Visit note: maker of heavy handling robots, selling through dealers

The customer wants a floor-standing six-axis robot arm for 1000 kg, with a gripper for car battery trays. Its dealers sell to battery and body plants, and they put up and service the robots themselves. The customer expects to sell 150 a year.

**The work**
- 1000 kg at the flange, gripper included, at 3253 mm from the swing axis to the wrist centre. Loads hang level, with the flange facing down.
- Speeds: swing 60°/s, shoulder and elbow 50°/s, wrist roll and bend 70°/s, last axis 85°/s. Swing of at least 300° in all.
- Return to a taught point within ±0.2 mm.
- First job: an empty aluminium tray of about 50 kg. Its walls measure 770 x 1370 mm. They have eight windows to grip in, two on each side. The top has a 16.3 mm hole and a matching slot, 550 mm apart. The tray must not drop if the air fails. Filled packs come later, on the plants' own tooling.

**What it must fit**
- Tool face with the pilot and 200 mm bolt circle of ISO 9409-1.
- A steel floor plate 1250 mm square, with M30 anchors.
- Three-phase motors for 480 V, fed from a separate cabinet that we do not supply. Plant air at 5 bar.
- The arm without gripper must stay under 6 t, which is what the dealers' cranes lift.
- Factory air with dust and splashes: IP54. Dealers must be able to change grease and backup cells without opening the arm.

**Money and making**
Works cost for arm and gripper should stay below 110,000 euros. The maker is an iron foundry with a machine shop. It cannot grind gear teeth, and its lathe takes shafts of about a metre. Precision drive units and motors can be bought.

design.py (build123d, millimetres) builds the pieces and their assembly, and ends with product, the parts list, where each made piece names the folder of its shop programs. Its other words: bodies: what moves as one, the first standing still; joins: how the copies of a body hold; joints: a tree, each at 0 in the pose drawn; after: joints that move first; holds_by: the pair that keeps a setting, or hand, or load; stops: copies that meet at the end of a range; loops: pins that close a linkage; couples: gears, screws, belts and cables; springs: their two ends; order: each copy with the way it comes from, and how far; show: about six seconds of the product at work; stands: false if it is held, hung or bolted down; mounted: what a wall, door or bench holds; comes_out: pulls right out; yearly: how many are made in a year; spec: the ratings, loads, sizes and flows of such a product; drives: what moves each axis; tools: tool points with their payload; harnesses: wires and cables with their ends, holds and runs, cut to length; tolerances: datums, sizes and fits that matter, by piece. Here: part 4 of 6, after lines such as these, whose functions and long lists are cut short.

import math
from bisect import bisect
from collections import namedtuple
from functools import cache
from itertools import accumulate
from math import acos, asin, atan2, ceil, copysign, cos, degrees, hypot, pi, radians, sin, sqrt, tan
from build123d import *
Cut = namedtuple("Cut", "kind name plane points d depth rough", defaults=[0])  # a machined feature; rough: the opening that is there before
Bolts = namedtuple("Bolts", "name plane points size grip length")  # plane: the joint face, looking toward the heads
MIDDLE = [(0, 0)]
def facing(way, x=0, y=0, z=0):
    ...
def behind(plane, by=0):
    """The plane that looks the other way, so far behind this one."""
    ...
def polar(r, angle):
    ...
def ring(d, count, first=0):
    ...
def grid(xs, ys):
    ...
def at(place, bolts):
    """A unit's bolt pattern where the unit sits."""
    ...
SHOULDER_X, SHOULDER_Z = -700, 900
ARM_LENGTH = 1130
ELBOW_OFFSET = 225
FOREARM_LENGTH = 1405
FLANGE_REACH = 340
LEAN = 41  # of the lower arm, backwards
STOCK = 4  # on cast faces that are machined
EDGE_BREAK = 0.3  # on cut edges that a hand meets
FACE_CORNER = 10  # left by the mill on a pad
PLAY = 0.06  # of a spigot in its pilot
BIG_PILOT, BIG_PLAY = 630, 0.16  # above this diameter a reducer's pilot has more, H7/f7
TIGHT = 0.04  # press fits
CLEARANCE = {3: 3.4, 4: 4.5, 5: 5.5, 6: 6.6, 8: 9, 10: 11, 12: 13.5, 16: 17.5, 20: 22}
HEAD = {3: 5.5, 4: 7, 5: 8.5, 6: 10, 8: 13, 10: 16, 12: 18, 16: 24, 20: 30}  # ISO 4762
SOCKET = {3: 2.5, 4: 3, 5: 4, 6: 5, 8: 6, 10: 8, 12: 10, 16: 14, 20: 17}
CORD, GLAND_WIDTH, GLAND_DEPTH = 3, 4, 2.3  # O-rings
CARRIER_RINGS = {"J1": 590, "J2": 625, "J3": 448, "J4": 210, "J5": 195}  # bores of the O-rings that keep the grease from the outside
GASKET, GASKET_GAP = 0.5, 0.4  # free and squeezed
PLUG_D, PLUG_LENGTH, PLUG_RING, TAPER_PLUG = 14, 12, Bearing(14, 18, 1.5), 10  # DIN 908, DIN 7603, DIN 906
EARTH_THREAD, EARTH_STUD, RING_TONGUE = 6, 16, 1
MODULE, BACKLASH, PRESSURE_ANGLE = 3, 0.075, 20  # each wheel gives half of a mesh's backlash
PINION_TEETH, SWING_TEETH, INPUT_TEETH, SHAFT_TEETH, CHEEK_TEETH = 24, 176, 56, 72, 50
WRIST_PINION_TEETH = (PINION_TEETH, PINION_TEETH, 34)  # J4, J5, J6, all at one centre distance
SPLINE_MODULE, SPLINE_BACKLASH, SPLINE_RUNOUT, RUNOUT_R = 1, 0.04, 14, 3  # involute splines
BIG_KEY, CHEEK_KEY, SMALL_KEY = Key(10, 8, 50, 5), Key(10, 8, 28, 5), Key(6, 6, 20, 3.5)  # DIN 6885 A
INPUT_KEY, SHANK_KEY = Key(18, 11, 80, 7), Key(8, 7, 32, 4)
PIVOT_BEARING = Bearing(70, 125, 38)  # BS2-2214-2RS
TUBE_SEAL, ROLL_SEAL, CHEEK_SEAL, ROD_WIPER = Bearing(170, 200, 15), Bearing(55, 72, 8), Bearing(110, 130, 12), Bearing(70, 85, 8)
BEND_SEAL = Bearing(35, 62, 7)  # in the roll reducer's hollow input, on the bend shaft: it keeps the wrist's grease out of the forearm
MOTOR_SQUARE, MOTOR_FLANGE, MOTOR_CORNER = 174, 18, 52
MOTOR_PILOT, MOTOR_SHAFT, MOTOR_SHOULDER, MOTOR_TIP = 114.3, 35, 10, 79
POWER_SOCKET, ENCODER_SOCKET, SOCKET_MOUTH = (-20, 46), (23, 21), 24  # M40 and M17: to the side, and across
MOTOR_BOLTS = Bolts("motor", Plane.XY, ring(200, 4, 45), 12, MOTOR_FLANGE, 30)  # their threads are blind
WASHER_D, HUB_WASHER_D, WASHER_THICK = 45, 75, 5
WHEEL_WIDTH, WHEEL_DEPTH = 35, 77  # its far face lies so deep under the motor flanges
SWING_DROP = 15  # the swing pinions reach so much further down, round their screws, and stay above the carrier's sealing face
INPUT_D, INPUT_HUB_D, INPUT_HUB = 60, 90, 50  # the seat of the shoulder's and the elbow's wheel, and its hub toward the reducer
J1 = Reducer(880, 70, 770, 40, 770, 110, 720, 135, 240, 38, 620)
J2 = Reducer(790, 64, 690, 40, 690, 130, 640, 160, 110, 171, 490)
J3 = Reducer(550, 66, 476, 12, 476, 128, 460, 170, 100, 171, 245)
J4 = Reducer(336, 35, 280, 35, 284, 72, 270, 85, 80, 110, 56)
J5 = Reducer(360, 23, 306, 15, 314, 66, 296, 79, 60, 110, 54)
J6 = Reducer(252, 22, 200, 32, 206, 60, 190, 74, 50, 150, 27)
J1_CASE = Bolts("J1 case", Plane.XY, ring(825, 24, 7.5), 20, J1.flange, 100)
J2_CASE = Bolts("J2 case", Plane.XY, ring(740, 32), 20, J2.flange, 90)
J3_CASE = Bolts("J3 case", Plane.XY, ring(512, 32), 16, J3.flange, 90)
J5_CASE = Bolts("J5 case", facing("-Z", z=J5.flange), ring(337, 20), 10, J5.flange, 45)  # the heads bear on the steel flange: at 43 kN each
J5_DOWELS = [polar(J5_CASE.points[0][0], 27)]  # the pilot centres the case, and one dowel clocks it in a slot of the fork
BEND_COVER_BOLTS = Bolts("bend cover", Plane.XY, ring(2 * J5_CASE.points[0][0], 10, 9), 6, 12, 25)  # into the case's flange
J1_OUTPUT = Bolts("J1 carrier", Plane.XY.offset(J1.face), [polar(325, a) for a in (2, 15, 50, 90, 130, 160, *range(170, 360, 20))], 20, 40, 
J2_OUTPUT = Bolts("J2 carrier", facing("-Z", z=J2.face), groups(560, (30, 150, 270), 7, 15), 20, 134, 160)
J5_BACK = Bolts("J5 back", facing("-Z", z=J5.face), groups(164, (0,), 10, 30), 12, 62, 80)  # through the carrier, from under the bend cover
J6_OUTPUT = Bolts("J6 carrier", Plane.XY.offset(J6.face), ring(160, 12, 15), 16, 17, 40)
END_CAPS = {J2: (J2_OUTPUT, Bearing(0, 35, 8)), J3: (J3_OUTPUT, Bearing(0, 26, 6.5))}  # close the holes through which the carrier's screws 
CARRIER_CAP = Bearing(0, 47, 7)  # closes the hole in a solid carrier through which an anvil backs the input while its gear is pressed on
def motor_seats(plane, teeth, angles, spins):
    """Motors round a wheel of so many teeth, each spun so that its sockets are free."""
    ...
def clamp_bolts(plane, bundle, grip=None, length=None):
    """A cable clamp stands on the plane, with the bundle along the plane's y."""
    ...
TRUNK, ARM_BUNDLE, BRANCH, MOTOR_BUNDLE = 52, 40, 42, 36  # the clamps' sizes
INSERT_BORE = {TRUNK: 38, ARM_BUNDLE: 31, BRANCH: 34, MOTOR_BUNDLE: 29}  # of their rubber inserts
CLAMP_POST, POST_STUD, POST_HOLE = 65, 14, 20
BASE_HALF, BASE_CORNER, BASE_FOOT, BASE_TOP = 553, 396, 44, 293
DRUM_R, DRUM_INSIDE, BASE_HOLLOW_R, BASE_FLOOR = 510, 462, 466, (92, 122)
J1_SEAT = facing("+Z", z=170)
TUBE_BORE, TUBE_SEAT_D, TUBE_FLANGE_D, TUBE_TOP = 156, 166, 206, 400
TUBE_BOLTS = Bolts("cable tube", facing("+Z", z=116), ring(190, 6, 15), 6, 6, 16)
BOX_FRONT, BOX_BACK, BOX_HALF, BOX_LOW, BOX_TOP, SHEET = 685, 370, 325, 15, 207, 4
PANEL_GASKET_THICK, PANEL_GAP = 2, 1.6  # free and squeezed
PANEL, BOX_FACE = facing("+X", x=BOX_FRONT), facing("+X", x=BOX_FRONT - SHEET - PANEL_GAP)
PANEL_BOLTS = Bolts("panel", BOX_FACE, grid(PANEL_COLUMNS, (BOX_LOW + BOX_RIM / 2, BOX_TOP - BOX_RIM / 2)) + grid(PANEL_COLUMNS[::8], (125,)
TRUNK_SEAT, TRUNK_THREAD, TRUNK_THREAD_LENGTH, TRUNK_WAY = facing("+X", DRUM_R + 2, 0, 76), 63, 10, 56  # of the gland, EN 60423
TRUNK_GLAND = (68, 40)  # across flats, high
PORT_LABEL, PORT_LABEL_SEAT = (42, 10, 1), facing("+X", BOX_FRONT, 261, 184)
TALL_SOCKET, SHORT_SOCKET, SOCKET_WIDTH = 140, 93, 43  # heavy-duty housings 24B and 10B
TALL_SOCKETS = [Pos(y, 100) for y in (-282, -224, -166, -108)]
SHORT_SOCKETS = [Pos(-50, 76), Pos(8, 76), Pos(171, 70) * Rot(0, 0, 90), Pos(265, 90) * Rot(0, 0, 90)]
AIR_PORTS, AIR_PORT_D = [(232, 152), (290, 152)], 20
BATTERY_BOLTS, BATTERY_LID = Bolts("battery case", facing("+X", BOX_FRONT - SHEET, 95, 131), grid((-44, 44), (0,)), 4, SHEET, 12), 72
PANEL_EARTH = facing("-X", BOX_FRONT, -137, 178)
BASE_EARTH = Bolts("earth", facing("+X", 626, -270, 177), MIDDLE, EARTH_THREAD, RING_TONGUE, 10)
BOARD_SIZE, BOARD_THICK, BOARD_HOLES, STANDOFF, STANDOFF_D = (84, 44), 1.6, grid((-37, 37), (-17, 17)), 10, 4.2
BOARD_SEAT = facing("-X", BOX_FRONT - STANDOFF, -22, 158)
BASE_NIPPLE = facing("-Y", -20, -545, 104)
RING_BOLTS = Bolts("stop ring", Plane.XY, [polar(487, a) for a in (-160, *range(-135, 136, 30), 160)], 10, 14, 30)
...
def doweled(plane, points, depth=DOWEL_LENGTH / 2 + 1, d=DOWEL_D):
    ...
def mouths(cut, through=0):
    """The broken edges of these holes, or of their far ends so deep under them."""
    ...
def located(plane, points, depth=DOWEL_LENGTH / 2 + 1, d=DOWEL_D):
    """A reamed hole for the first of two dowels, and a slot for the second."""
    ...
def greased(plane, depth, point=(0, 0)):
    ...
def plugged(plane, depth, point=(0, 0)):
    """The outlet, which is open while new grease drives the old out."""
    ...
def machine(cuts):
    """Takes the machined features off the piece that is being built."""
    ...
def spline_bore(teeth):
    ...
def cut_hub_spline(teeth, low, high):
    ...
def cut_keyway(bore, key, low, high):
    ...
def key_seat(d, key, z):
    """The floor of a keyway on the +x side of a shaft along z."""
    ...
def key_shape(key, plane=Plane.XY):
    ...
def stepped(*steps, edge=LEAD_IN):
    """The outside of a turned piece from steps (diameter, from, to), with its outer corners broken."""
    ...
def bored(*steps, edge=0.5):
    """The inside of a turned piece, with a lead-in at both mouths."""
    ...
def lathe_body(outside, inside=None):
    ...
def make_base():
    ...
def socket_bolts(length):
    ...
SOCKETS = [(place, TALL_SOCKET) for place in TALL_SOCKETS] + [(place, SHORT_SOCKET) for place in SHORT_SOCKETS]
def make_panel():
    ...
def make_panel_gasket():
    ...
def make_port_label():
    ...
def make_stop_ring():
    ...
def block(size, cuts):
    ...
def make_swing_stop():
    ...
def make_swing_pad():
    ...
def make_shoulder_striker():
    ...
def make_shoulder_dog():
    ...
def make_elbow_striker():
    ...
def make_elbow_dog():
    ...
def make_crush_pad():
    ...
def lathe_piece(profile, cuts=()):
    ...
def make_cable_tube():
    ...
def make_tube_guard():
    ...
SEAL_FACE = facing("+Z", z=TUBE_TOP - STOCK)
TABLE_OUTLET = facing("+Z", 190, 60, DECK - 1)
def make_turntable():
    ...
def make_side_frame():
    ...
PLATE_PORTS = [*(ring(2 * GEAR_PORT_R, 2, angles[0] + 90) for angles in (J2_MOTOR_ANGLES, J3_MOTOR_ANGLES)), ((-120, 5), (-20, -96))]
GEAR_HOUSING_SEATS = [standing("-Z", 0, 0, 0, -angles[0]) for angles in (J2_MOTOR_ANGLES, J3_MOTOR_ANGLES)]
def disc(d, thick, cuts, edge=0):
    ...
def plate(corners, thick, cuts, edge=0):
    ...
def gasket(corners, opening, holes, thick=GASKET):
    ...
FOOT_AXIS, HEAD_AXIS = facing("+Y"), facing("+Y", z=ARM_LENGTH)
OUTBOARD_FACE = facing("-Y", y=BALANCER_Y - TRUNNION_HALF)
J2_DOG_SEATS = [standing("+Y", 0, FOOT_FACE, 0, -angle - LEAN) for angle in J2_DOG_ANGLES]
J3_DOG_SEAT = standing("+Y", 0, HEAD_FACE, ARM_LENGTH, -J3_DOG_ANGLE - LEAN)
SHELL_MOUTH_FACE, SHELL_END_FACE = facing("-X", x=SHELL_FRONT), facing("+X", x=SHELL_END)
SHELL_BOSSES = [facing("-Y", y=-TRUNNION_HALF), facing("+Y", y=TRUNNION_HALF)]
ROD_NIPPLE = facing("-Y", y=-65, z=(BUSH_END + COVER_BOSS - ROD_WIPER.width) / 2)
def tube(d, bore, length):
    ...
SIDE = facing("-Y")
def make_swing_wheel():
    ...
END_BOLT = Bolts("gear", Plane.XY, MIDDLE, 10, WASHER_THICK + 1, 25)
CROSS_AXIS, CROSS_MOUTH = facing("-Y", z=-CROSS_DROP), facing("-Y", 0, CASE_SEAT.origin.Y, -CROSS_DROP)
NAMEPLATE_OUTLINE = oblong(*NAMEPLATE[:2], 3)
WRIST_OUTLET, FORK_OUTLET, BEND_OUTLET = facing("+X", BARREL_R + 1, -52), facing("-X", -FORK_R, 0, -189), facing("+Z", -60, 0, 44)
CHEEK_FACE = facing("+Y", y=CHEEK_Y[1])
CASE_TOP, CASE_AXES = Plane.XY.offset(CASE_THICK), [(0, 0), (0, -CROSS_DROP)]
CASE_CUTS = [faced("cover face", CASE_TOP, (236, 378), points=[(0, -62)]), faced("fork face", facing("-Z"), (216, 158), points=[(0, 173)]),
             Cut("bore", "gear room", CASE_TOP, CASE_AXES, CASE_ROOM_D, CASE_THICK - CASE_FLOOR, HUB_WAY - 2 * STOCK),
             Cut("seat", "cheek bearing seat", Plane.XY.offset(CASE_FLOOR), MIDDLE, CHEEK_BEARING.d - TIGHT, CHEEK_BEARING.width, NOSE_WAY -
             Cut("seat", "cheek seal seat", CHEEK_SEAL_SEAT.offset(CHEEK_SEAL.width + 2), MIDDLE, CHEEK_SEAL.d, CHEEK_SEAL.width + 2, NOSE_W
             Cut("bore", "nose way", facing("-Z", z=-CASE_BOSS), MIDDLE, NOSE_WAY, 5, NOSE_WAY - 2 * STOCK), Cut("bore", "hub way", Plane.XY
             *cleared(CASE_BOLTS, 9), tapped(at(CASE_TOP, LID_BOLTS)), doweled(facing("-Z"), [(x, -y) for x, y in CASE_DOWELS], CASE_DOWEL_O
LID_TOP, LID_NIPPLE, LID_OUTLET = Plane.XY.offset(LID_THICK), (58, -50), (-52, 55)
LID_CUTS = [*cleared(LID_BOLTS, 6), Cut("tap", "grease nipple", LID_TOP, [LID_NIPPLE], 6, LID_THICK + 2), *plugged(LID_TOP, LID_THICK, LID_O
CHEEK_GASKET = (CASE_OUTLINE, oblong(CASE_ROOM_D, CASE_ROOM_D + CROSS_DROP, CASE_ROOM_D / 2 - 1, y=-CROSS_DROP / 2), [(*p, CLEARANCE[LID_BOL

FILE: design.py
def gear_case_form():
    with BuildPart() as form:
        add(drafted(inset(CASE_OUTLINE, -2), Plane.XY.offset(-STOCK), CASE_THICK + 2 * STOCK))
        add(turned([(0, -CASE_BOSS), (CASE_BOSS_D / 2 - 1, -CASE_BOSS, 4), (CASE_BOSS_D / 2, -STOCK), (0, -STOCK)]))
        for x, y in CASE_AXES:
            add(turned([(0, CASE_FLOOR + STOCK), (CASE_ROOM_D / 2 - STOCK - 2, CASE_FLOOR + STOCK, 4), (CASE_ROOM_D / 2 - STOCK, CASE_THICK + 5), (0, CASE_THICK + 5)], facing("+Z", x, y)), mode=Mode.SUBTRACT)
        add(drafted(oblong(54, 40, y=-CROSS_DROP / 2), Plane.XY.offset(CASE_THICK + 5), 0, CASE_THICK + 5 - CASE_FLOOR - STOCK), mode=Mode.SUBTRACT)
    return form.part


def make_gear_case():
    with BuildPart() as case:
        add(gear_case_form())
        machine(CASE_CUTS)
    return case.part


def make_nameplate():
    return plate(NAMEPLATE_OUTLINE, NAMEPLATE[2], [])


def make_gear_cover():
    return plate(CASE_OUTLINE, LID_THICK, LID_CUTS)


def make_cheek_gasket():
    return gasket(*CHEEK_GASKET)


def bend_cover_form():
    return turned([(J5.spigot_d / 2 - STOCK, -STOCK), (CHEEK_R, -STOCK), (CHEEK_R - 1, 14, 4), (154, 32, 20), (108, 44, 60), (0, 44), (0, 32), (110, 32, 40), (J5.spigot_d / 2 - STOCK - 1, 20, 4)])


BEND_COVER_CUTS = [faced("joint face", facing("-Z"), 2 * CHEEK_R + 4, 290), *sealed_seat("J5 spigot", facing("-Z"), J5.spigot_d, J5.spigot + 1, 294), *cleared(BEND_COVER_BOLTS, 16),
                   Cut("bore", "screw notches", Plane.XY.offset(30), ring(349, len(J5_CASE.points)), 30, 30.5),
                   Cut("spot", "nipple seat", Plane.XY.offset(43), MIDDLE, 20, 2), *greased(Plane.XY.offset(43), 13), *plugged(BEND_OUTLET, 13)]


def make_bend_cover():
    with BuildPart() as cover:
        add(bend_cover_form())
        machine(BEND_COVER_CUTS)
    return cover.part


TOOL_BACK = FLANGE_REACH - FORK_DEPTH - J6.face  # from the tool face up to the carrier
TOOL_FLANGE = ([(TOOL_D / 2 - 1, 0), (TOOL_D / 2, 1), (TOOL_D / 2, 15), (124, 46), (124, 73), (123, 74)],
               bored((TOOL_PILOT, 0, 8), (30, 8, TOOL_BACK), (J6.carrier_d, TOOL_BACK, TOOL_BACK + 10), (J6.body_d + 4, TOOL_BACK + 10, 74), edge=1))
TOOL_FLANGE_CUTS = [tapped(TOOL_BOLTS), doweled(facing("-Z"), ring(TOOL_CIRCLE, 2), d=TOOL_DOWEL), *cleared(at(facing("-Z", z=FLANGE_REACH - FORK_DEPTH), J6_OUTPUT), TOOL_BACK - J6_OUTPUT.grip),
                    tapped(at(MARK_SEAT, MARK_BOLTS))]


def make_tool_flange():
    return lathe_piece(TOOL_FLANGE, TOOL_FLANGE_CUTS)


def make_index_mark():
    return block(MARK_SIZE, cleared(MARK_BOLTS))


# ---------------------------------------------------------------- gripper
def adapter_outline():
    x, y = ADAPTER_SIZE[0] / 2, ADAPTER_SIZE[1] / 2
    half = [(-130, -y, 4), (-116, 16 - y, 12), (-44, 16 - y, 12), (-30, -y, 4), (30, -y, 4), (44, 16 - y, 12), (116, 16 - y, 12), (130, -y, 4), (x, -y, 12),
            (x, -215, 4), (x - 22, -195, 12), (x - 22, -85, 12), (x, -65, 4), (x, 65, 4), (x - 22, 85, 12), (x - 22, 195, 12), (x, 215, 4), (x, y, 12)]
    return half + [(-u, -v, r) for u, v, r in half]


ADAPTER_TOP = Plane.XY.offset(ADAPTER_SIZE[2])
ADAPTER_GRID = Cut("drill", "grid holes", ADAPTER_TOP, grid((-185, 185), [y for y in range(-225, 226, BEAM_PITCH) if abs(y) > BEAM_PITCH]) + grid((-175, -125, -100, -75, -50, -25, 25, 50, 75, 100, 125, 175), (-INNER_Y, INNER_Y)), 7, ADAPTER_SIZE[2] + 1)
ADAPTER_CUTS = [Cut("bore", "flange seat", ADAPTER_TOP, MIDDLE, RECESS_D, RECESS), *cleared(TOOL_BOLTS._replace(plane=Plane.XY)), *located(ADAPTER_TOP.offset(-RECESS), ring(TOOL_CIRCLE, 2), d=TOOL_DOWEL),
                tapped(ADAPTER_BOLTS._replace(plane=ADAPTER_TOP), ADAPTER_SIZE[2]),
                *(tapped(at(seat.offset(ADAPTER_Z), VALVE_BOLTS)) for seat in VALVE_SEATS), ADAPTER_GRID, mouths(ADAPTER_GRID), mouths(ADAPTER_GRID, ADAPTER_SIZE[2])]


def make_adapter_plate():
    return plate(adapter_outline(), ADAPTER_SIZE[2], ADAPTER_CUTS, EDGE_BREAK)


BEAM_SECTION = octagon(BEAM, BEAM / (2 + sqrt(2)))


def beam_cuts(length):
    """A row of holes through each flat."""
    count = int((length / 2 - 10) // BEAM_PITCH)
    return [Cut("drill", "grid holes", Plane(Rot(45 * k, 0, 0) * Pos(0, 0, BEAM / 2)), [(BEAM_PITCH * i, 0) for i in range(-count, count + 1)], BEAM_HOLE, (BEAM - BEAM_BORE) / 2 + 3) for k in range(8)]


def beam(length):
    with BuildPart() as piece:
        with BuildSketch(Plane.YZ):
            add(outline(BEAM_SECTION))
            Circle(BEAM_BORE / 2, mode=Mode.SUBTRACT)
        extrude(amount=length / 2, both=True)
        machine([*beam_cuts(length), *map(mouths, beam_cuts(length))])
    return piece.part


def make_long_beam():
    return beam(LONG_BEAM)


def make_cross_beam():
    return beam(CROSS_BEAM)


UPPER_JOINT_CUTS, LOWER_JOINT_CUTS = cleared(JOINT_BOLTS._replace(plane=Plane.XY, grip=JOINT_THICK)), [tapped(JOINT_BOLTS), tapped(JOINT_BOLTS._replace(name="locating pin", points=[(LOCATOR_X, 0)]))]


def make_upper_joint_plate():
    return plate(JOINT_PLATE, JOINT_THICK, UPPER_JOINT_CUTS)


def make_lower_joint_plate():
    return plate(JOINT_PLATE, JOINT_THICK, LOWER_JOINT_CUTS)


BRACKET_BACK = facing("+X", x=BEAM / 2 - 2)


def bracket_form():
    with BuildPart() as form:
        add(drafted(oblong(190, 60, 6), BRACKET_BACK, 22, edge=2))
        add(stack([(oblong(54, 136, 10, y=-46), 0), (oblong(52, 132, 10, y=-46), 30), (oblong(48, 88, 10, y=-60), CLAMP_BACK - BEAM / 2 + 4)], BRACKET_BACK))
    return form.part


BRACKET_CUTS = [faced("back", BRACKET_BOLTS.plane, (196, 152), points=[(0, 42)]), Cut("bore", "tray relief", BRACKET_BOLTS.plane, [(0, 80)], (80, 92, FACE_CORNER), TRAY_PLAY),
                tapped(BRACKET_BOLTS, 20), *cleared(POWER_CLAMP_BOLTS, 41), faced("clamp seat", facing("+X", x=CLAMP_BACK), (56, 100), points=[(0, -60)])]


def make_clamp_bracket():
    with BuildPart() as bracket:
        add(bracket_form())
        machine(BRACKET_CUTS)
    return bracket.part


def make_battery_board():
    with BuildPart() as board:
        with BuildSketch():
            Rectangle(*BOARD_SIZE)
            with Locations(*BOARD_HOLES):
                Circle(1.6, mode=Mode.SUBTRACT)
        extrude(amount=BOARD_THICK)
    return board.part


# ---------------------------------------------------------------- bought parts
@cache
def make_screw(size, length):
    with BuildPart() as screw:
        add(turned([(0, -length), (size / 2 - 0.4, -length), (size / 2, 0.4 - length), (size / 2, 0), (HEAD[size] / 2, 0), (HEAD[size] / 2, 0.9 * size), (HEAD[size] / 2 - 0.1 * size, size), (0, size)]))
        with BuildSketch(Plane.XY.offset(size)):
            RegularPolygon(SOCKET[size] / 2, 6, major_radius=False)
        extrude(amount=-0.55 * size, mode=Mode.SUBTRACT)
    return screw.part


@cache
def make_o_ring(bore):
    with BuildPart() as o_ring:
        Torus((bore + CORD) / 2, CORD / 2)
    return o_ring.part


@cache
def make_key(key):
    with BuildPart() as piece:
        add(key_shape(key))
    return piece.part


def make_dowel(d):
    return lathe_piece((stepped((d, 0, DOWEL_LENGTH), edge=1),))


def hexagon(across, low, high):
    return prism([polar(across / sqrt(3), 60 * k) for k in range(6)], Plane.XY.offset(low), high - low)


def make_nut(size, across, height):
    with BuildPart() as nut:
        add(hexagon(across, 0, height))
        add(barrel(size, 0, height), mode=Mode.SUBTRACT)
    return nut.part


def make_cable_gland():
    (across, high), bore = TRUNK_GLAND, INSERT_BORE[TRUNK]
    with BuildPart() as fitting:
        add([barrel(TRUNK_THREAD, -TRUNK_THREAD_LENGTH, high), hexagon(across, 0, 8), hexagon(across, 18, high - 6)])
        add(turned([(0, -TRUNK_THREAD_LENGTH), (TRUNK_WAY / 2, -TRUNK_THREAD_LENGTH), (bore / 2, 18), (bore / 2, high - 4), (bore / 2 + 3, high), (0, high)]), mode=Mode.SUBTRACT)
    return fitting.part


def make_earth_stud():
    return lathe_piece(([(EARTH_THREAD / 2, 0), (EARTH_THREAD / 2, EARTH_STUD - 0.6), (EARTH_THREAD / 2 - 0.6, EARTH_STUD)],))


def make_flat_ring(size):
    return tube(size.d, size.bore + 0.2, size.width)


def make_screw_plug():
    with BuildPart() as plug:
        add(lathe_body(stepped((PLUG_D, -PLUG_LENGTH, 0), (19, 0, 3), edge=0.5)))
        add(hexagon(6, -4, 3), mode=Mode.SUBTRACT)
    return plug.part


def make_taper_plug():
    with BuildPart() as plug:
        add(lathe_body(stepped((PLUG_D, -TAPER_PLUG, 0), edge=0.5)))
        add(hexagon(7, -5, 0), mode=Mode.SUBTRACT)
    return plug.part


def make_limiter():
    return lathe_piece((stepped((LIMITER_D, 0, ELBOW_FLANGE), (LIMITER_FLANGE, ELBOW_FLANGE, ELBOW_BOX_BOLTS.grip), edge=0.3), bored((CLEARANCE[6], 0, ELBOW_BOX_BOLTS.grip), edge=0.1)))


GREASE_NIPPLE_D = 6  # thread, major diameter
GREASE_NIPPLE_DEEP = 5.5  # length of the thread
GREASE_NIPPLE_AF = 7  # hexagon, across flats
GREASE_NIPPLE_BODY = 3  # height of the hexagon
GREASE_NIPPLE_ANGLE = 0  # the head's lean from the thread's axis
GREASE_NIPPLE_Z = 3  # height at which the head's axis leaves the thread's
GREASE_NIPPLE_OUT = 0  # along the head's axis to its foot
GREASE_NIPPLE_HEAD = 6.5  # diameter of the head's bead, which the coupler grips


def make_grease_nipple_nipple():
    lean = math.radians(GREASE_NIPPLE_ANGLE)
    along = (math.sin(lean), 0, math.cos(lean))
    with BuildPart() as nipple:
        Cylinder(GREASE_NIPPLE_D / 2, GREASE_NIPPLE_DEEP, align=(Align.CENTER, Align.CENTER, Align.MAX))
        chamfer(nipple.edges().group_by(Axis.Z)[0], 0.6)
        with BuildSketch():
            RegularPolygon(GREASE_NIPPLE_AF / 2, 6, major_radius=False, rotation=30)  # a flat faces +x
        extrude(amount=GREASE_NIPPLE_BODY)
        with BuildSketch(Plane(origin=(0, 0, GREASE_NIPPLE_Z), x_dir=(along[2], 0, -along[0]), z_dir=(0, -1, 0))):  # half the head
            f = GREASE_NIPPLE_OUT
            Polygon((0, 0), (3, 0), (3, f), (2.45, f + 1.4), (2.45, f + 2.8), (GREASE_NIPPLE_HEAD / 2, f + 3.8), (GREASE_NIPPLE_HEAD / 2, f + 4.9), (1.6, f + 7.5), (0, f + 7.5), align=None)
        revolve(axis=Axis((0, 0, GREASE_NIPPLE_Z), along))
        with Locations(Plane(origin=(0, 0, GREASE_NIPPLE_Z), x_dir=(along[2], 0, -along[0]), z_dir=along).offset(GREASE_NIPPLE_OUT + 7.5)):
            Cylinder(1, 1, mode=Mode.SUBTRACT)
            with Locations((0, 0, -0.9)):
                Sphere(0.9)  # the ball that closes it
        with Locations((0, 0, -GREASE_NIPPLE_DEEP)):
            Cylinder(1.25, GREASE_NIPPLE_DEEP + GREASE_NIPPLE_Z, align=(Align.CENTER, Align.CENTER, Align.MIN), mode=Mode.SUBTRACT)
    return nipple.part


def race(bearing, gap):
    """The line between a bearing's rings; the outer ring stands with the rolling elements."""
    r, deep, w = bearing.bore / 2 + (bearing.d - bearing.bore) / 5, (bearing.d - bearing.bore) / 16, bearing.width
    return [(r + 12 * gap, 0), (r + 12 * gap, w / 4 + gap), (r - deep + gap, w / 4 + gap), (r - deep + gap, 3 * w / 4 - gap), (r + 12 * gap, 3 * w / 4 - gap), (r + 12 * gap, w)]


@cache
def make_inner_ring(bearing):
    return lathe_piece((race(bearing, 0), bored((bearing.bore, 0, bearing.width), edge=1)))


@cache
def make_outer_ring(bearing):
    return lathe_piece((stepped((bearing.d, 0, bearing.width)), race(bearing, 0.04)))


def make_needle_bearing(bearing):
    return lathe_piece((stepped((bearing.d, 0, bearing.width)), bored((bearing.bore + 0.04, 0, bearing.width))))


def make_steady_bush(bush):
    """It slides down the tube to its place, and is bonded there."""
    return lathe_piece((stepped((bush.d - PLAY, 0, bush.width), edge=0.5), bored((bush.bore + 0.08, 0, bush.width))))


def make_shaft_seal(seal):
    r, rim, w = seal.bore / 2, seal.d / 2, seal.width
    return lathe_piece(([(r + 2, 0), (rim - 0.6, 0), (rim, 0.8), (rim, w), (rim - 2.5, w), (rim - 2.5, 0.3 * w)], [(r + 1.6, 0.3 * w), (r, 0.7 * w), (r + 2, 0.95 * w), (r + 3.5, 0.9 * w), (r + 3.5, 0.3 * w)]))


def make_circlip(clip):
    r, out = clip.groove / 2, copysign(clip.width, clip.size - clip.groove)
    with BuildPart() as circlip:
        with BuildSketch():
            for (radius, y), mode in zip(sorted([(r, 0), (r + 0.8 * out, 0.2 * out)], reverse=True), (Mode.ADD, Mode.SUBTRACT)):
                with Locations((0, y)):
                    Circle(radius, mode=mode)
            with Locations((0, -r - 0.7 * out)):
                Rectangle(3 * clip.width, 0.8 * clip.width)
                Rectangle(clip.width - out / 2, 2 * clip.width, mode=Mode.SUBTRACT)
        extrude(amount=clip.thick)
    return circlip.part


def rotor_profile(gap):
    return [(22.5 + gap, -MOTOR_SHOULDER), (22.5 + gap, 30 - gap), (50 + 12 * gap, 30 - gap), (50 + 12 * gap, 160 + gap), (17.5 + gap, 160 + gap), (17.5 + gap, 205 + gap), (0, 205 + gap)]


def make_motor_housing(length, sockets):
    """Stator, brake and the two angled sockets: power on -x, pulse coder on +x."""
    with BuildPart() as housing:
        add(prism(octagon(MOTOR_SQUARE, 10), Plane.XY, MOTOR_FLANGE))
        add(prism(octagon(MOTOR_SQUARE, MOTOR_CORNER), Plane.XY, length))
        add(barrel(MOTOR_PILOT - PLAY, -7, 0))
        for x, d in (POWER_SOCKET, ENCODER_SOCKET):
            add(barrel(0.8 * d, MOTOR_SQUARE / 2 - 6, sockets[0], facing("+Y", x, 0, sockets[1])))
            add(turned([(0, -SOCKET_MOUTH), (d / 2, -SOCKET_MOUTH), (d / 2, d / 2 + 1, 6), (0, d / 2 + 1)], facing("+Z", x, *sockets)))
        add(turned([(0, -MOTOR_SHOULDER), *rotor_profile(0.04)]), mode=Mode.SUBTRACT)
        machine(cleared(MOTOR_BOLTS))
    return housing.part


def make_pulse_coder():
    with BuildPart() as coder:
        add(prism(octagon(MOTOR_SQUARE, MOTOR_CORNER), Plane.XY, 12))
        add(turned([(0, 0), (54, 0), (52, 42, 8), (0, 42)]))
    return coder.part


ROTOR_END = at(facing("-Z", z=-MOTOR_TIP), END_BOLT)


def make_rotor():
    with BuildPart() as rotor:
        add(turned([(0, -MOTOR_TIP), (MOTOR_SHAFT / 2 - 0.01, -MOTOR_TIP), (MOTOR_SHAFT / 2 - 0.01, -MOTOR_SHOULDER), *rotor_profile(0)]))
        add(key_shape(BIG_KEY, key_seat(MOTOR_SHAFT, BIG_KEY, -45)))
        machine([tapped(ROTOR_END)])
    return rotor.part


WEB = 8  # closes a reducer's back and carries its input


def pilot_radius(d):
    return (d - (BIG_PLAY if d > BIG_PILOT else PLAY)) / 2


def carrier_line(unit, gap):
    """Where the carrier runs in the case, on two angular-contact bearings with the pin ring between them."""
    r, low = pilot_radius(unit.carrier_d), WEB - unit.spigot
    a, b = low + 0.35 * (unit.body - low), low + 0.65 * (unit.body - low)
    return [(r + 8 * gap, low + 0.8 - 8 * gap), (r + 8 * gap, a + gap), (r - 5 + gap, a + gap), (r - 5 + gap, b - gap), (r + 8 * gap, b - gap), (r + 8 * gap, unit.body)]


def input_line(unit, end, gap):
    r = unit.input_d / 2 + gap
    return [(r, -unit.spigot), (r, WEB - unit.spigot + 0.05 - gap), (r + 6, WEB - unit.spigot + 0.05 - gap), (r + 6, 20 + gap), (r, 20 + gap), (r, end + 10 * gap)]


def reducer_ports(unit):
    """Reducers with a grease room of their own have its inlet and its outlet in the flange's rim"""
    ways = {J2: (20.5 * CASE_STEP, 10.5 * CASE_STEP), J3: (22.5 * CASE_STEP, 10.5 * CASE_STEP), J4: (0, 270), J6: (210, 150)}.get(unit, ())
    return [Plane(Rot(0, 0, angle) * facing("+X", x=unit.d / 2, z=unit.flange / 2).location) for angle in ways]


def case_cuts(unit):
    """Grease ports, the way to the carrier's screws, and on the bend reducer its dowel hole and the cover's threads."""
    ports = [cut for port, cuts in zip(reducer_ports(unit), (greased, plugged)) for cut in cuts(port, (unit.d - unit.carrier_d) / 2 + 6)]
    if unit in END_CAPS:
        bolts, cap = END_CAPS[unit]
        return [*ports, Cut("seat", "cap seats", facing("-Z", z=-unit.spigot), bolts.points, cap.d, WEB)]
    return [cleared(J5_BACK, 100)[0], doweled(behind(J5_CASE.plane), [(x, -y) for x, y in J5_DOWELS]), tapped(at(facing("-Z"), BEND_COVER_BOLTS))] if unit == J5 else ports


def make_reducer_case(unit, bolts):
    r, spigot, body = unit.d / 2, pilot_radius(unit.spigot_d), pilot_radius(unit.body_d)
    with BuildPart() as case:
        add(turned([(unit.input_d / 2 + 0.05, -unit.spigot), (spigot - 1, -unit.spigot), (spigot, 1 - unit.spigot), (spigot, 0), (r, 0), (r, unit.flange), (body, unit.flange),
                    (body, unit.body), *carrier_line(unit, 0.1)[::-1], (unit.input_d / 2 + 0.05, WEB - unit.spigot)]))
        add([barrel(CLEARANCE[bolts.size], 0, unit.flange, Plane(bolts.plane.location * Pos(*p))) for p in bolts.points], mode=Mode.SUBTRACT)
        machine(case_cuts(unit))
    return case.part


def make_end_cap(cap):
    r = cap.d / 2
    return lathe_piece(([(r - 0.6, -cap.width), (r, 0.8 - cap.width), (r, 0)], [(r - 2, -cap.width), (r - 2, -2), (0, -2), (0, 0)]))


def make_reducer_carrier(unit, hollow, *patterns):
    r, end = pilot_radius(unit.carrier_d), unit.face if hollow else unit.face - 28
    with BuildPart() as carrier:
        add(turned([(0, carrier_line(unit, 0)[0][1]), *carrier_line(unit, 0)[:-1], (r, unit.face - 1), (r - 1, unit.face), (0, unit.face)]))
        add(turned([(0, -unit.spigot), *input_line(unit, end, 0.05), (0, end + 0.5)]), mode=Mode.SUBTRACT)
        machine([cut for bolts in patterns for cut in ([tapped(bolts)] if bolts.plane.z_dir.Z > 0 else cleared(bolts, 100))])
        if not hollow:
            machine([Cut("seat", "anvil way", Plane.XY.offset(unit.face), MIDDLE, CARRIER_CAP.d, unit.face - end)])
    return carrier.part


SWING_WHEEL_Z = J1_MOTOR_PAD.origin.Z - WHEEL_DEPTH - SWING_DROP - J1_SEAT.origin.Z
J2_WHEEL_Z, J3_WHEEL_Z = (WHEEL_DEPTH - MOTOR_PLATE_THICK + near - far for near, far in (UPRIGHT_Y, HOUSING_Y))


def input_end(z):
    return at(facing("-Z", z=z - WHEEL_WIDTH + 1), END_BOLT)


def make_swing_input():
    with BuildPart() as sleeve:
        add(turned([(88, -J1.spigot), *input_line(J1, SWING_WHEEL_Z, 0), ((SWING_WHEEL_BORE - PLAY) / 2, SWING_WHEEL_Z), ((SWING_WHEEL_BORE - PLAY) / 2, SWING_WHEEL_Z + 10), (88, SWING_WHEEL_Z + 10)]))
        machine([tapped(at(Plane.XY.offset(SWING_WHEEL_Z), SWING_WHEEL_BOLTS))])
    return sleeve.part


def make_input_shaft(unit, z):
    seat = (z - WHEEL_WIDTH + 1, z + INPUT_HUB)
    with BuildPart() as shaft:
        add(lathe_body([*stepped((INPUT_D + TIGHT / 2, *seat), (HUB_WASHER_D, seat[1], -unit.spigot))[:-2], (HUB_WASHER_D / 2, -unit.spigot), *input_line(unit, unit.face - 28, 0)]))
        add(key_shape(INPUT_KEY, key_seat(INPUT_D, INPUT_KEY, sum(seat) / 2)))
        machine([tapped(input_end(z))])
    return shaft.part


ROLL_INPUT_END = J4.face - 2
BEND_SEAL_Z = ROLL_INPUT_END - BEND_SEAL.width - 1


def make_roll_input():
    with BuildPart() as sleeve:
        add(lathe_body(input_line(J4, ROLL_INPUT_END, 0), bored((spline_bore(SPLINE_TEETH[0]), -J4.spigot, ROLL_INPUT_END))))
        cut_hub_spline(SPLINE_TEETH[0], -J4.spigot, J4.face)
        add(barrel(SHAFT_WAY, -J4.spigot, SPLINE_RUNOUT - J4.spigot), mode=Mode.SUBTRACT)
        machine([Cut("seat", "bend seal seat", Plane.XY.offset(ROLL_INPUT_END), MIDDLE, BEND_SEAL.d, ROLL_INPUT_END - BEND_SEAL_Z)])
    return sleeve.part


def make_input_sleeve(unit, end, low, high):
    with BuildPart() as sleeve:
        add(turned([(0, -unit.spigot), *input_line(unit, end, 0), (0, end)]))
        add(barrel(SHANK_D, low, high), mode=Mode.SUBTRACT)
        cut_keyway(SHANK_D, SHANK_KEY, low, high)
    return sleeve.part

@cache
def make_cable_clamp(bundle, hole=CLEARANCE[8]):
    """The outer half has this hole, plain or tapped."""
    r, half = INSERT_BORE[bundle] / 2, bundle / 2 + 8
    with BuildPart() as clamp:
        add(prism(oblong(bundle + 40, 2 * half, 2, y=half), facing("-Y", y=15), 30))
        add(turned([(0, -15), (r + 3, -15), (r, -10), (r, 10), (r + 3, 15), (0, 15)], facing("-Y", z=half)), mode=Mode.SUBTRACT)
        for d, top in ((hole, 2 * half), (CLEARANCE[8], half)):
            add([barrel(d, 0, top, facing("+Z", *p)) for p in clamp_bolts(Plane.XY, bundle).points], mode=Mode.SUBTRACT)
    return clamp.part


def make_guide_tie():
    with BuildPart() as tie:
        add(tube(GUIDE_D + 2.6, GUIDE_D, 4.8))
        add(prism(oblong(6, 8, 1, GUIDE_D / 2 + 3.5), Plane.XY.offset(-1.6), 8))
    return tie.part


def make_clamp_post():
    with BuildPart() as post:
        add([hexagon(13, 0, CLAMP_POST), barrel(8, -POST_STUD, 0)])
        add(barrel(8, CLAMP_POST - POST_HOLE, CLAMP_POST), mode=Mode.SUBTRACT)
    return post.part


def make_panel_socket(length):
    with BuildPart() as socket:
        add(prism(oblong(SOCKET_WIDTH, length, 3), Plane.XY, 4))
        add(prism(oblong(SOCKET_WIDTH - 3, length - 20, 5), Plane.XY, 28))
        add(prism(oblong(SOCKET_WIDTH - 9, length - 27, 2), Plane.XY.offset(16), 12), mode=Mode.SUBTRACT)
        add(prism(oblong(27, length - 36, 2), Plane.XY.offset(-16), 40))  # the insert
        add([prism(oblong(SOCKET_WIDTH + 8, 10, 3, y=side * (length / 2 - 17)), Plane.XY.offset(14), 20) for side in (-1, 1)])  # locking levers
        machine(cleared(socket_bolts(length)))
    return socket.part


def make_air_port():
    with BuildPart() as port:
        add([hexagon(24, 0, 14), barrel(AIR_PORT_D, -20, 0)])
        add([barrel(6, -20, 0), barrel(10, 0, 14)], mode=Mode.SUBTRACT)
    return port.part


def make_tool_socket():
    with BuildPart() as socket:
        add([hexagon(19, 0, 4), barrel(15, 4, 14), barrel(TOOL_SOCKET_D, -12, 0)])
        add(barrel(12, 5, 14), mode=Mode.SUBTRACT)
    return socket.part


def make_battery_case():
    with BuildPart() as case:
        add(prism(oblong(BATTERY_LID, BATTERY_LID, 12), Plane.XY.offset(SHEET + 4), -76))  # the lid stands through the panel
        add([prism(oblong(100, 24, 6), Plane.XY, -14), prism(oblong(100, BATTERY_LID + 12, 6), Plane.XY, -4)])  # its flange carries the gasket
        machine([tapped(BATTERY_BOLTS._replace(plane=Plane.XY))])
    return case.part


BOARD_BOLTS = Bolts("board", BOARD_SEAT, BOARD_HOLES, 3, BOARD_THICK, MARK_BOLTS.length)


def make_standoff():
    return tube(STANDOFF_D, 3, STANDOFF)


def make_balancer_cap():
    return disc(CAP_D, CAP_THICK, cleared(CAP_BOLTS))


def make_valve():
    face = Plane.XY.offset(VALVE_SIZE[2])
    with BuildPart() as valve:
        add(block(VALVE_SIZE, [*cleared(VALVE_BOLTS), Cut("drill", "sensor sockets", face, grid(VALVE_PORTS, (0,)), 8, 2),
                               Cut("drill", "air ports", face, [(x + side * PORT_PITCH, 0) for x in VALVE_PORTS for side in (-1, 1)], 4, 10)]))
        add([barrel(15, 0, LINK_BOSS, seat) for seat in LINK_SEATS.values()])
    return valve.part


def make_beam_plug():
    with BuildPart() as plug:
        add(drafted(BEAM_SECTION, Plane.XY, 4, edge=1.5))
        add(turned([(BEAM_BORE / 2 - 3, 0), (BEAM_BORE / 2 + TIGHT, 0), (BEAM_BORE / 2 + TIGHT, -8), (BEAM_BORE / 2 - 1, -10), (BEAM_BORE / 2 - 3, -10)]))
    return plug.part


CLAMP_AXIS = facing("+Y", CLAMP_PIVOT[0], 0, CLAMP_PIVOT[1])


def make_clamp_body():
    with BuildPart() as body:
        add(prism(oblong(86, 50, 4, x=CLAMP_BACK + 44), Plane.XY.offset(-10), 177))  # the flat air cylinder
        add(prism([(CLAMP_BACK, -152, 14), (182, -152, 10), (206, -96, 10), (206, -6), (CLAMP_BACK, -6)], facing("-Y", y=27), 54))  # the toggle head
        add(prism(oblong(16, 34, 3, x=212), Plane.XY.offset(-86), 76))  # the sensor cassette
        add(barrel(16, 218, SENSOR_SOCKET[0], facing("+X", z=SENSOR_SOCKET[2])))
        for z in CYLINDER_PORTS:
            add([barrel(11, CYLINDER_FACE, ELBOW_MOUTH[0] + 5, facing("+X", z=z)), barrel(8, 0, ELBOW_MOUTH[1], facing("+Y", ELBOW_MOUTH[0], 0, z))])
        add(barrel(24.1, -27, 27, CLAMP_AXIS), mode=Mode.SUBTRACT)
        machine([tapped(POWER_CLAMP_BOLTS), *(Cut("drill", "side holes", facing(way, 168, y, -58), [(-18, -26), (-18, 26), (22, -18), (22, 18)], 9, 8) for way, y in (("-Y", -27), ("+Y", 27)))])
        machine([Cut("bore", "front screws", facing("+X", x=206), grid((-22, 22), (-18, -40, -62)), 5, 2), Cut("bore", "cassette screws", facing("+X", x=220), grid((-8, 8), (-44, -76)), 4, 2),
                 *(Cut("bore", "case screws", facing(way, x, y, z), MIDDLE, 6, 2) for way, y in (("-Y", -27), ("+Y", 27)) for x, z in ((132, -18), (181, -16), (132, -54)))])
    return body.part


HANDLE_OUT, HANDLE_LENGTH, GRIP_LENGTH, GRIP_TIP = 66, 94, 68, 16
HANDLE = facing("+Z", CLAMP_PIVOT[0] - 12, -HANDLE_OUT)


def make_clamp_arm():
    x, z = CLAMP_PIVOT
    with BuildPart() as arm:
        add(prism([(20, z), (48, z), (62, z - 3), (104, z - 3), (x - 14, z + 17, 8), (x + 17, z + 17, 14), (x + 17, z - 20, 14), (60, z - 26), (20, z - 14)], facing("-Y", y=36), 72))
        add(prism(oblong(120, 54.2, x=x + 10), Plane.XY.offset(z - 40), 80), mode=Mode.SUBTRACT)
        add(barrel(24, -HANDLE_OUT - 6, 36, CLAMP_AXIS))
        add(barrel(12, z - HANDLE_LENGTH, z + 14, HANDLE))  # the hand lever
    return arm.part


def make_clamp_grip():
    tip = CLAMP_PIVOT[1] - HANDLE_LENGTH - GRIP_TIP
    with BuildPart() as grip:
        add(turned([(0, tip), (9.5, tip, 7), (8.5, tip + GRIP_LENGTH), (6, tip + GRIP_LENGTH), (6, tip + GRIP_TIP), (0, tip + GRIP_TIP)], HANDLE))
    return grip.part


def station(x, y, angle):
    return Pos(x, y, BEAM_Z) * Rot(0, 0, angle)


def make_locating_pin():
    (d, length), (shank, sunk) = LOCATOR, LOCATOR_SHANK
    with BuildPart() as pin:
        add(turned([(0, -length), (d / 4, -length), (d / 2, -length / 2), (d / 2, 0), (shank / 2, 0), (shank / 2, sunk), (0, sunk)]))
        add(hexagon(5, -length, 6 - length), mode=Mode.SUBTRACT)
    return pin.part


def make_battery_tray():
    """The workpiece."""
    (x, y), (u, v), top = TRAY_HALF, TRAY_RIM, BEAM_Z - BEAM / 2 - JOINT_THICK
    half = [(u - 20, -v, 10), (u + 16, 90 - v, 20), (u + 16, -570, 6), (u, -550, 6), (u, -380, 6), (u + 16, -360, 6), (u + 16, 360, 6), (u, 380, 6), (u, 550, 6), (u + 16, 570, 6), (u + 16, v - 90, 20), (u - 20, v, 10)]
    walls = oblong(2 * x, 2 * y, 60)
    with BuildPart() as tray:
        add(prism(half + [(-a, -b, r) for a, b, r in half], Plane.XY.offset(TRAY_Z[0]), TRAY_Z[1] - TRAY_Z[0]))
        add(stack([(walls, TRAY_Z[1]), (walls, TRAY_Z[2] - 26), (inset(walls, 10), TRAY_Z[2] - 12), (inset(walls, 22), TRAY_Z[2] - 10), (inset(walls, 44), top)]))
        add([stack([(oblong(520, 170, 20, y=along), top - 22), (oblong(570, 220, 40, y=along), top + 1)]) for along in (-460, -135, 135, 460)], mode=Mode.SUBTRACT)
        add(prism(inset(walls, 34), Plane.XY.offset(TRAY_Z[0]), top - 26 - TRAY_Z[0]), mode=Mode.SUBTRACT)
        add([prism(oblong(60, 92, x=42), Plane(station(*s)).offset(CLAMP_PIVOT[1]), -78) for s in STATIONS], mode=Mode.SUBTRACT)
        hole, along = LOCATOR[0] + LOCATOR_PLAY, LONG_X + LOCATOR_X
        add([barrel(hole, -30, 0, facing("+Z", along, -INNER_Y, top)), prism(oblong(hole, hole + 8, hole / 2), facing("+Z", along, INNER_Y, top), -30)], mode=Mode.SUBTRACT)
    return tray.part


# ---------------------------------------------------------------- where everything sits
ARM = Pos(SHOULDER_X, 0, SHOULDER_Z) * Rot(0, LEAN, 0)
FORE = Pos((ARM * Pos(0, 0, ARM_LENGTH)).position)
WRIST = FORE * Pos(FOREARM_LENGTH, 0, -ELBOW_OFFSET)
TOOL = WRIST * Pos(0, 0, -FLANGE_REACH)
BALANCER = Pos(TRUNNION_X, BALANCER_Y, TRUNNION_Z) * Rot(0, degrees(atan2(PIN_Z - TRUNNION_Z, TRUNNION_X - PIN_X)), 0)
FLOOR = Location()


def on(link, plane, up=0, spin=0):
    return link * plane.location * Pos(0, 0, up) * Rot(0, 0, spin)


def heads(bolts, *places):
    return [on(place, bolts.plane) * Pos(*p, bolts.grip) for place in places or [FLOOR] for p in bolts.points]


def screws(bolts, *places):
    return many(make_screw(bolts.size, bolts.length), heads(bolts, *places))


def many(piece, places):
    return [place * piece for place in places]


def gland(place):
    return place * Pos(0, 0, -GLAND_DEPTH / 2)


def carrier_gland(place, unit):
    return place * Pos(0, 0, unit.face + GLAND_DEPTH / 2)


def under(cover):
    """Where a gasket lies, squeezed alike from both sides."""
    return cover * Pos(0, 0, -(GASKET + GASKET_GAP) / 2)


def meshed(place, teeth, angle, pinion_teeth):
    """A rotor beside its wheel, turned so that its pinion is in mesh; a larger pinion takes its teeth from the wheel."""
    total = teeth + PINION_TEETH
    return place * Pos(*polar(MODULE * total / 2, angle)) * Rot(0, 0, angle + 180 + (angle * (total - pinion_teeth) + 180) / pinion_teeth)


def circlips(place, clips):
    return [place * Pos(0, 0, min(face, face + way * clip.thick)) * make_circlip(clip) for clip, face, way in clips]


def end_caps(place, unit):
    bolts, cap = END_CAPS[unit]
    return many(make_end_cap(cap), [on(place, facing("-Z", z=-unit.spigot)) * Pos(*p) for p in bolts.points])


def pad_places(place, stop, pad=CRUSH_PAD):
    """A pad on each end of the stop, flush with its top and its inner edge."""
    middle = sqrt(stop.inner ** 2 - (stop.back - pad[2]) ** 2) + pad[0] / 2
    return [on(place * Rot(0, 0, side * stop.half), facing(way, middle, -side * stop.back, stop.thick - pad[1] / 2)) for way, side in (("-Y", -1), ("+Y", 1))]


def beside(bolts, stop, angle):
    """The screws of a reducer's case that its striker leaves free."""
    return bolts._replace(points=[(x, y) for x, y in bolts.points if abs(degrees(atan2(y, x)) % 360 - angle) > stop.half - degrees(stop.back / stop.inner)])


J1_AT, J2_AT, J3_AT, J4_AT, J5_AT, J6_AT = on(FLOOR, J1_SEAT), on(FLOOR, J2_SEAT), on(FORE, J3_SEAT), on(FORE, J4_SEAT), on(WRIST, J5_SEAT), on(WRIST, J6_SEAT)
PLATES_AT = [on(FLOOR, J2_PLATE), on(FORE, J3_PLATE), on(FORE, WRIST_PLATE, GASKET_GAP)]
GEAR_HOUSINGS_AT = [on(place, seat, GASKET_GAP) for place, seat in zip(PLATES_AT, GEAR_HOUSING_SEATS)]
LID_AT = on(WRIST, CASE_SEAT, CASE_THICK + GASKET_GAP)
MOTOR_SETS = [(on(FLOOR, J1_MOTOR_PAD), SWING_TEETH, J1_MOTOR_ANGLES, J1_MOTOR_SPINS), (on(FLOOR, J2_PLATE, MOTOR_PLATE_THICK), INPUT_TEETH, J2_MOTOR_ANGLES, (0, 180)),
              (on(FORE, J3_PLATE, MOTOR_PLATE_THICK), INPUT_TEETH, J3_MOTOR_ANGLES, (180, 180)), (PLATES_AT[2] * Pos(0, 0, MOTOR_PLATE_THICK), SHAFT_TEETH, WRIST_MOTOR_ANGLES, WRIST_MOTOR_SPINS)]
MOTORS_AT = [seat.location for place, *rest in MOTOR_SETS for seat in motor_seats(Plane(place), *rest)]
MOTOR_TEETH = [PINION_TEETH] * 6 + list(WRIST_PINION_TEETH)
ROTORS_AT = [meshed(*mesh, pinion_teeth) for mesh, pinion_teeth in zip([(place, teeth, a) for place, teeth, angles, _ in MOTOR_SETS for a in angles], MOTOR_TEETH)]
WHEELS_AT = [on(J2_AT, facing("-Z", z=J2_WHEEL_Z)), on(J3_AT, facing("-Z", z=J3_WHEEL_Z))]
SHAFTS_AT = on(FORE, facing("+X", z=-ELBOW_OFFSET))
DRIVERS_AT, BEND_MITRE_AT, TWIST_MITRE_AT = on(WRIST, facing("-X")), on(WRIST, FOOT_AXIS), on(WRIST, facing("-Z", z=-CROSS_DROP), spin=90)
MITRE_SHAFTS_AT = [on(WRIST, SIDE, spin=180), on(WRIST, CROSS_AXIS, spin=90)]
MITRE_BEARINGS_AT = [place * Pos(0, 0, z) for place in MITRE_SHAFTS_AT for z in MITRE_SEATS]
GEAR_ENDS_AT = [*(on(place, ROTOR_END.plane) for place in ROTORS_AT), *(place * Pos(0, 0, WHEEL_WIDTH - 1) for place in WHEELS_AT), *(place * Pos(0, 0, MITRE_SHAFT_END) for place in MITRE_SHAFTS_AT)]
EYE_AT = on(BALANCER, facing("-Y", x=EYE_X))
PIVOTS_AT = [on(ARM, OUTBOARD_FACE, -PIVOT_BEARING.width), EYE_AT * Pos(0, 0, -PIVOT_BEARING.width / 2), *(on(BALANCER, boss, -PIVOT_BEARING.width) for boss in SHELL_BOSSES)]
RING_AT = Pos(0, 0, BASE_TOP)
SWING_STOP_AT, J2_STRIKER_AT, J3_STRIKER_AT = on(FLOOR, SWING_STOP_SEAT), on(FLOOR, J2_SEAT, J2.flange, J2_STRIKER_ANGLE), on(FORE, J3_SEAT, J3.flange, J3_STRIKER_ANGLE)
PADS_AT = [*pad_places(J2_STRIKER_AT, J2_STRIKER), *pad_places(J3_STRIKER_AT, J3_STRIKER)]
J2_DOGS_AT = [on(ARM, seat) for seat in J2_DOG_SEATS]
J2_FREE, J3_FREE = beside(J2_CASE, J2_STRIKER, J2_STRIKER_ANGLE), beside(J3_CASE, J3_STRIKER, J3_STRIKER_ANGLE)
COVER_AT, CASE_AT = on(BALANCER, SHELL_MOUTH_FACE), on(WRIST, CASE_SEAT)
GUIDE_AT = on(FORE, ELBOW_BOX_SEAT) * GUIDE_MOUTH * Pos(0, 0, -GUIDE_SOCKET) * Rot(0, 0, 180 - GUIDE_TWIST)
DOWELS_AT = [place * Pos(*p, -DOWEL_LENGTH / 2) for place, points in zip([on(FLOOR, FRAME_BOLTS.plane), *PLATES_AT, on(WRIST, CHEEK_FACE)], (FRAME_DOWELS, J2_DOWELS, J3_DOWELS, WRIST_DOWELS, J5_DOWELS)) for p in points]
NIPPLES_AT = [on(FLOOR, BASE_NIPPLE, -3), on(COVER_AT, ROD_NIPPLE), *(place * Pos(*p, MOTOR_PLATE_THICK) for place, (p, _) in zip(PLATES_AT, PLATE_PORTS)),
              on(WRIST, behind(J5_SEAT), 43), LID_AT * Pos(*LID_NIPPLE, LID_THICK), *(on(place, reducer_ports(unit)[0]) for place, unit in ((J4_AT, J4), (J6_AT, J6), (J2_AT, J2), (J3_AT, J3)))]
REDUCER_PLUGS_AT = [on(J2_AT, reducer_ports(J2)[1]), on(J3_AT, reducer_ports(J3)[1])]
PLUGS_AT = [*(place * Pos(*p, MOTOR_PLATE_THICK) for place, (_, p) in zip(PLATES_AT, PLATE_PORTS)), on(FLOOR, TABLE_OUTLET)]
TAPER_PLUGS_AT = [on(J4_AT, reducer_ports(J4)[1]), on(WRIST, WRIST_OUTLET), on(WRIST, FORK_OUTLET), on(on(WRIST, behind(J5_SEAT)), BEND_OUTLET), LID_AT * Pos(*LID_OUTLET, LID_THICK),
                  on(J6_AT, reducer_ports(J6)[1])]
JOINTS_AT = [TOOL * station(side * LONG_X, y, 90 - 90 * side) * Pos(0, 0, -BEAM / 2 - JOINT_THICK) for y in (-END_Y, -INNER_Y, INNER_Y, END_Y) for side in (1, -1)]
STATIONS_AT = [TOOL * station(*s) for s in STATIONS]
VALVES_AT = [on(TOOL, seat) for seat in VALVE_SEATS]
MARKS_AT = [on(TOOL, MARK_SEAT), on(FLOOR, FRAME_MARK_SEAT)]
TRUNK_CLAMP_AT = on(FLOOR, TABLE_CLAMP.plane)
ARM_CLAMPS_AT = [on(FLOOR, RIM_CLAMP.plane), on(PLATES_AT[1], FOREARM_CLAMP.plane, CLAMP_POST), on(FORE, BRIDGE_CLAMP.plane)]
INNER_CLAMPS_AT = [on(ARM, behind(bolts.plane)) for bolts in (ARM_CLAMP, UPPER_CLAMP)]
BRANCH_CLAMP_AT = on(FLOOR, DECK_CLAMP.plane)
MOTOR_CLAMPS_AT = [on(PLATES_AT[0], SHOULDER_CLAMP.plane), on(PLATES_AT[1], WRIST_CLAMP.plane, CLAMP_POST)]
OUTLET_AT = on(PLATES_AT[1], OUTLET_SEAT)
AIR_PORTS_AT = [*(PANEL.location * Pos(*p) for p in AIR_PORTS), *(on(OUTLET_AT, facing("+Y", x, 0, z)) for x, z in AIR_OUTLETS)]
TOOL_SOCKET_AT = on(OUTLET_AT, facing("+Y", TOOL_SOCKET[0], 0, TOOL_SOCKET[1]))

if __name__ == "__main__":
    assembly = Compound(children=[
        FLOOR * make_base(),  # Base-1
        FLOOR * make_cable_tube(),  # Cable tube-1
        gland(TUBE_BOLTS.plane.location) * make_o_ring(TUBE_SEAT_D),  # Tube O-ring-1
        *screws(TUBE_BOLTS),  # Tube screw
        *many(make_tube_guard(), [facing(way, z=z).location for way, z in (("-Z", BASE_FLOOR[0]), ("+Z", TUBE_TOP))]),  # Tube guard
        *screws(BASE_EARTH),  # Earth screw
        TRUNK_SEAT.location * make_cable_gland(),  # Cable gland-1
        on(FLOOR, BOX_FACE, (PANEL_GAP - PANEL_GASKET_THICK) / 2) * make_panel_gasket(),  # Panel gasket-1
        FLOOR * make_panel(),  # Connector panel-1
        *screws(PANEL_BOLTS),  # Panel screw
        PORT_LABEL_SEAT.location * make_port_label(),  # Port label-1
        PANEL_EARTH.location * make_earth_stud(),  # Earth stud-1
        on(FLOOR, PANEL_EARTH, SHEET + RING_TONGUE) * make_nut(EARTH_THREAD, 10, 5.2),  # Earth nut-1
        *many(make_panel_socket(TALL_SOCKET), [PANEL.location * place for place in TALL_SOCKETS]),  # Power socket
        *many(make_panel_socket(SHORT_SOCKET), [PANEL.location * place for place in SHORT_SOCKETS]),  # Signal socket
        *[screw for place, length in SOCKETS for screw in screws(socket_bolts(length), PANEL.location * place)],  # Socket screw
        *many(make_air_port(), AIR_PORTS_AT),  # Air port
        *many(make_nut(AIR_PORT_D, 24, 3), [place * Pos(0, 0, -SHEET - 3) for place in AIR_PORTS_AT]),  # Port nut
        on(FLOOR, BATTERY_BOLTS.plane) * make_battery_case(),  # Battery case-1
        *screws(BATTERY_BOLTS),  # Holder screw
        *many(make_standoff(), [BOARD_SEAT.location * Pos(*p, -STANDOFF) for p in BOARD_HOLES]),  # Standoff
        BOARD_SEAT.location * make_battery_board(),  # Backup board-1
        *screws(BOARD_BOLTS),  # Board screw
        RING_AT * make_stop_ring(),  # Stop ring-1
        *screws(RING_BOLTS, RING_AT),  # Ring screw
        SWING_STOP_AT * make_swing_stop(),  # Swing stop-1
        *screws(SWING_STOP_BOLTS, SWING_STOP_AT),  # Swing stop screw
        *many(make_swing_pad(), pad_places(SWING_STOP_AT, SWING_STOP, SWING_PAD)),  # Swing pad
        J2_STRIKER_AT * make_shoulder_striker(),  # Shoulder striker-1
        *screws(J2_STRIKER_BOLTS, J2_STRIKER_AT),  # Shoulder striker screw
        J3_STRIKER_AT * make_elbow_striker(),  # Elbow striker-1
        *screws(J3_STRIKER_BOLTS, J3_STRIKER_AT),  # Elbow striker screw
        *many(make_crush_pad(), PADS_AT),  # Crush pad
        *many(make_shoulder_dog(), J2_DOGS_AT),  # Shoulder dog
        *screws(J2_DOG_BOLTS, *J2_DOGS_AT),  # Shoulder dog screw
        on(ARM, J3_DOG_SEAT) * make_elbow_dog(),  # Elbow dog-1
        *screws(J3_DOG_BOLTS, on(ARM, J3_DOG_SEAT)),  # Elbow dog screw
        J1_AT * make_reducer_case(J1, J1_CASE),  # J1 reducer case-1
        J1_AT * make_reducer_carrier(J1, True, J1_OUTPUT),  # J1 reducer carrier-1
        J1_AT * make_swing_input(),  # J1 reducer input-1
        *screws(J1_CASE, J1_AT),  # J1 case screw
        *screws(J1_OUTPUT, J1_AT),  # J1 carrier screw
        gland(J1_AT) * make_o_ring(J1.spigot_d),  # J1 case O-ring-1
        carrier_gland(J1_AT, J1) * make_o_ring(CARRIER_RINGS["J1"]),  # J1 carrier O-ring-1
        J1_AT * Pos(0, 0, SWING_WHEEL_Z) * make_swing_wheel(),  # Swing wheel-1
        *screws(SWING_WHEEL_BOLTS, J1_AT * Pos(0, 0, SWING_WHEEL_Z)),  # Swing wheel screw
        FLOOR * make_turntable(),  # Turntable-1
        on(FLOOR, behind(SEAL_FACE, 0.5)) * make_shaft_seal(TUBE_SEAL),  # Tube seal-1
        FLOOR * make_side_frame(),  # Side frame-1
        *screws(FRAME_BOLTS),  # Frame screw
        *many(make_dowel(DOWEL_D), DOWELS_AT),  # Dowel
        J2_AT * make_reducer_case(J2, J2_CASE),  # J2 reducer case-1
        J2_AT * make_reducer_carrier(J2, False, J2_OUTPUT),  # J2 reducer carrier-1
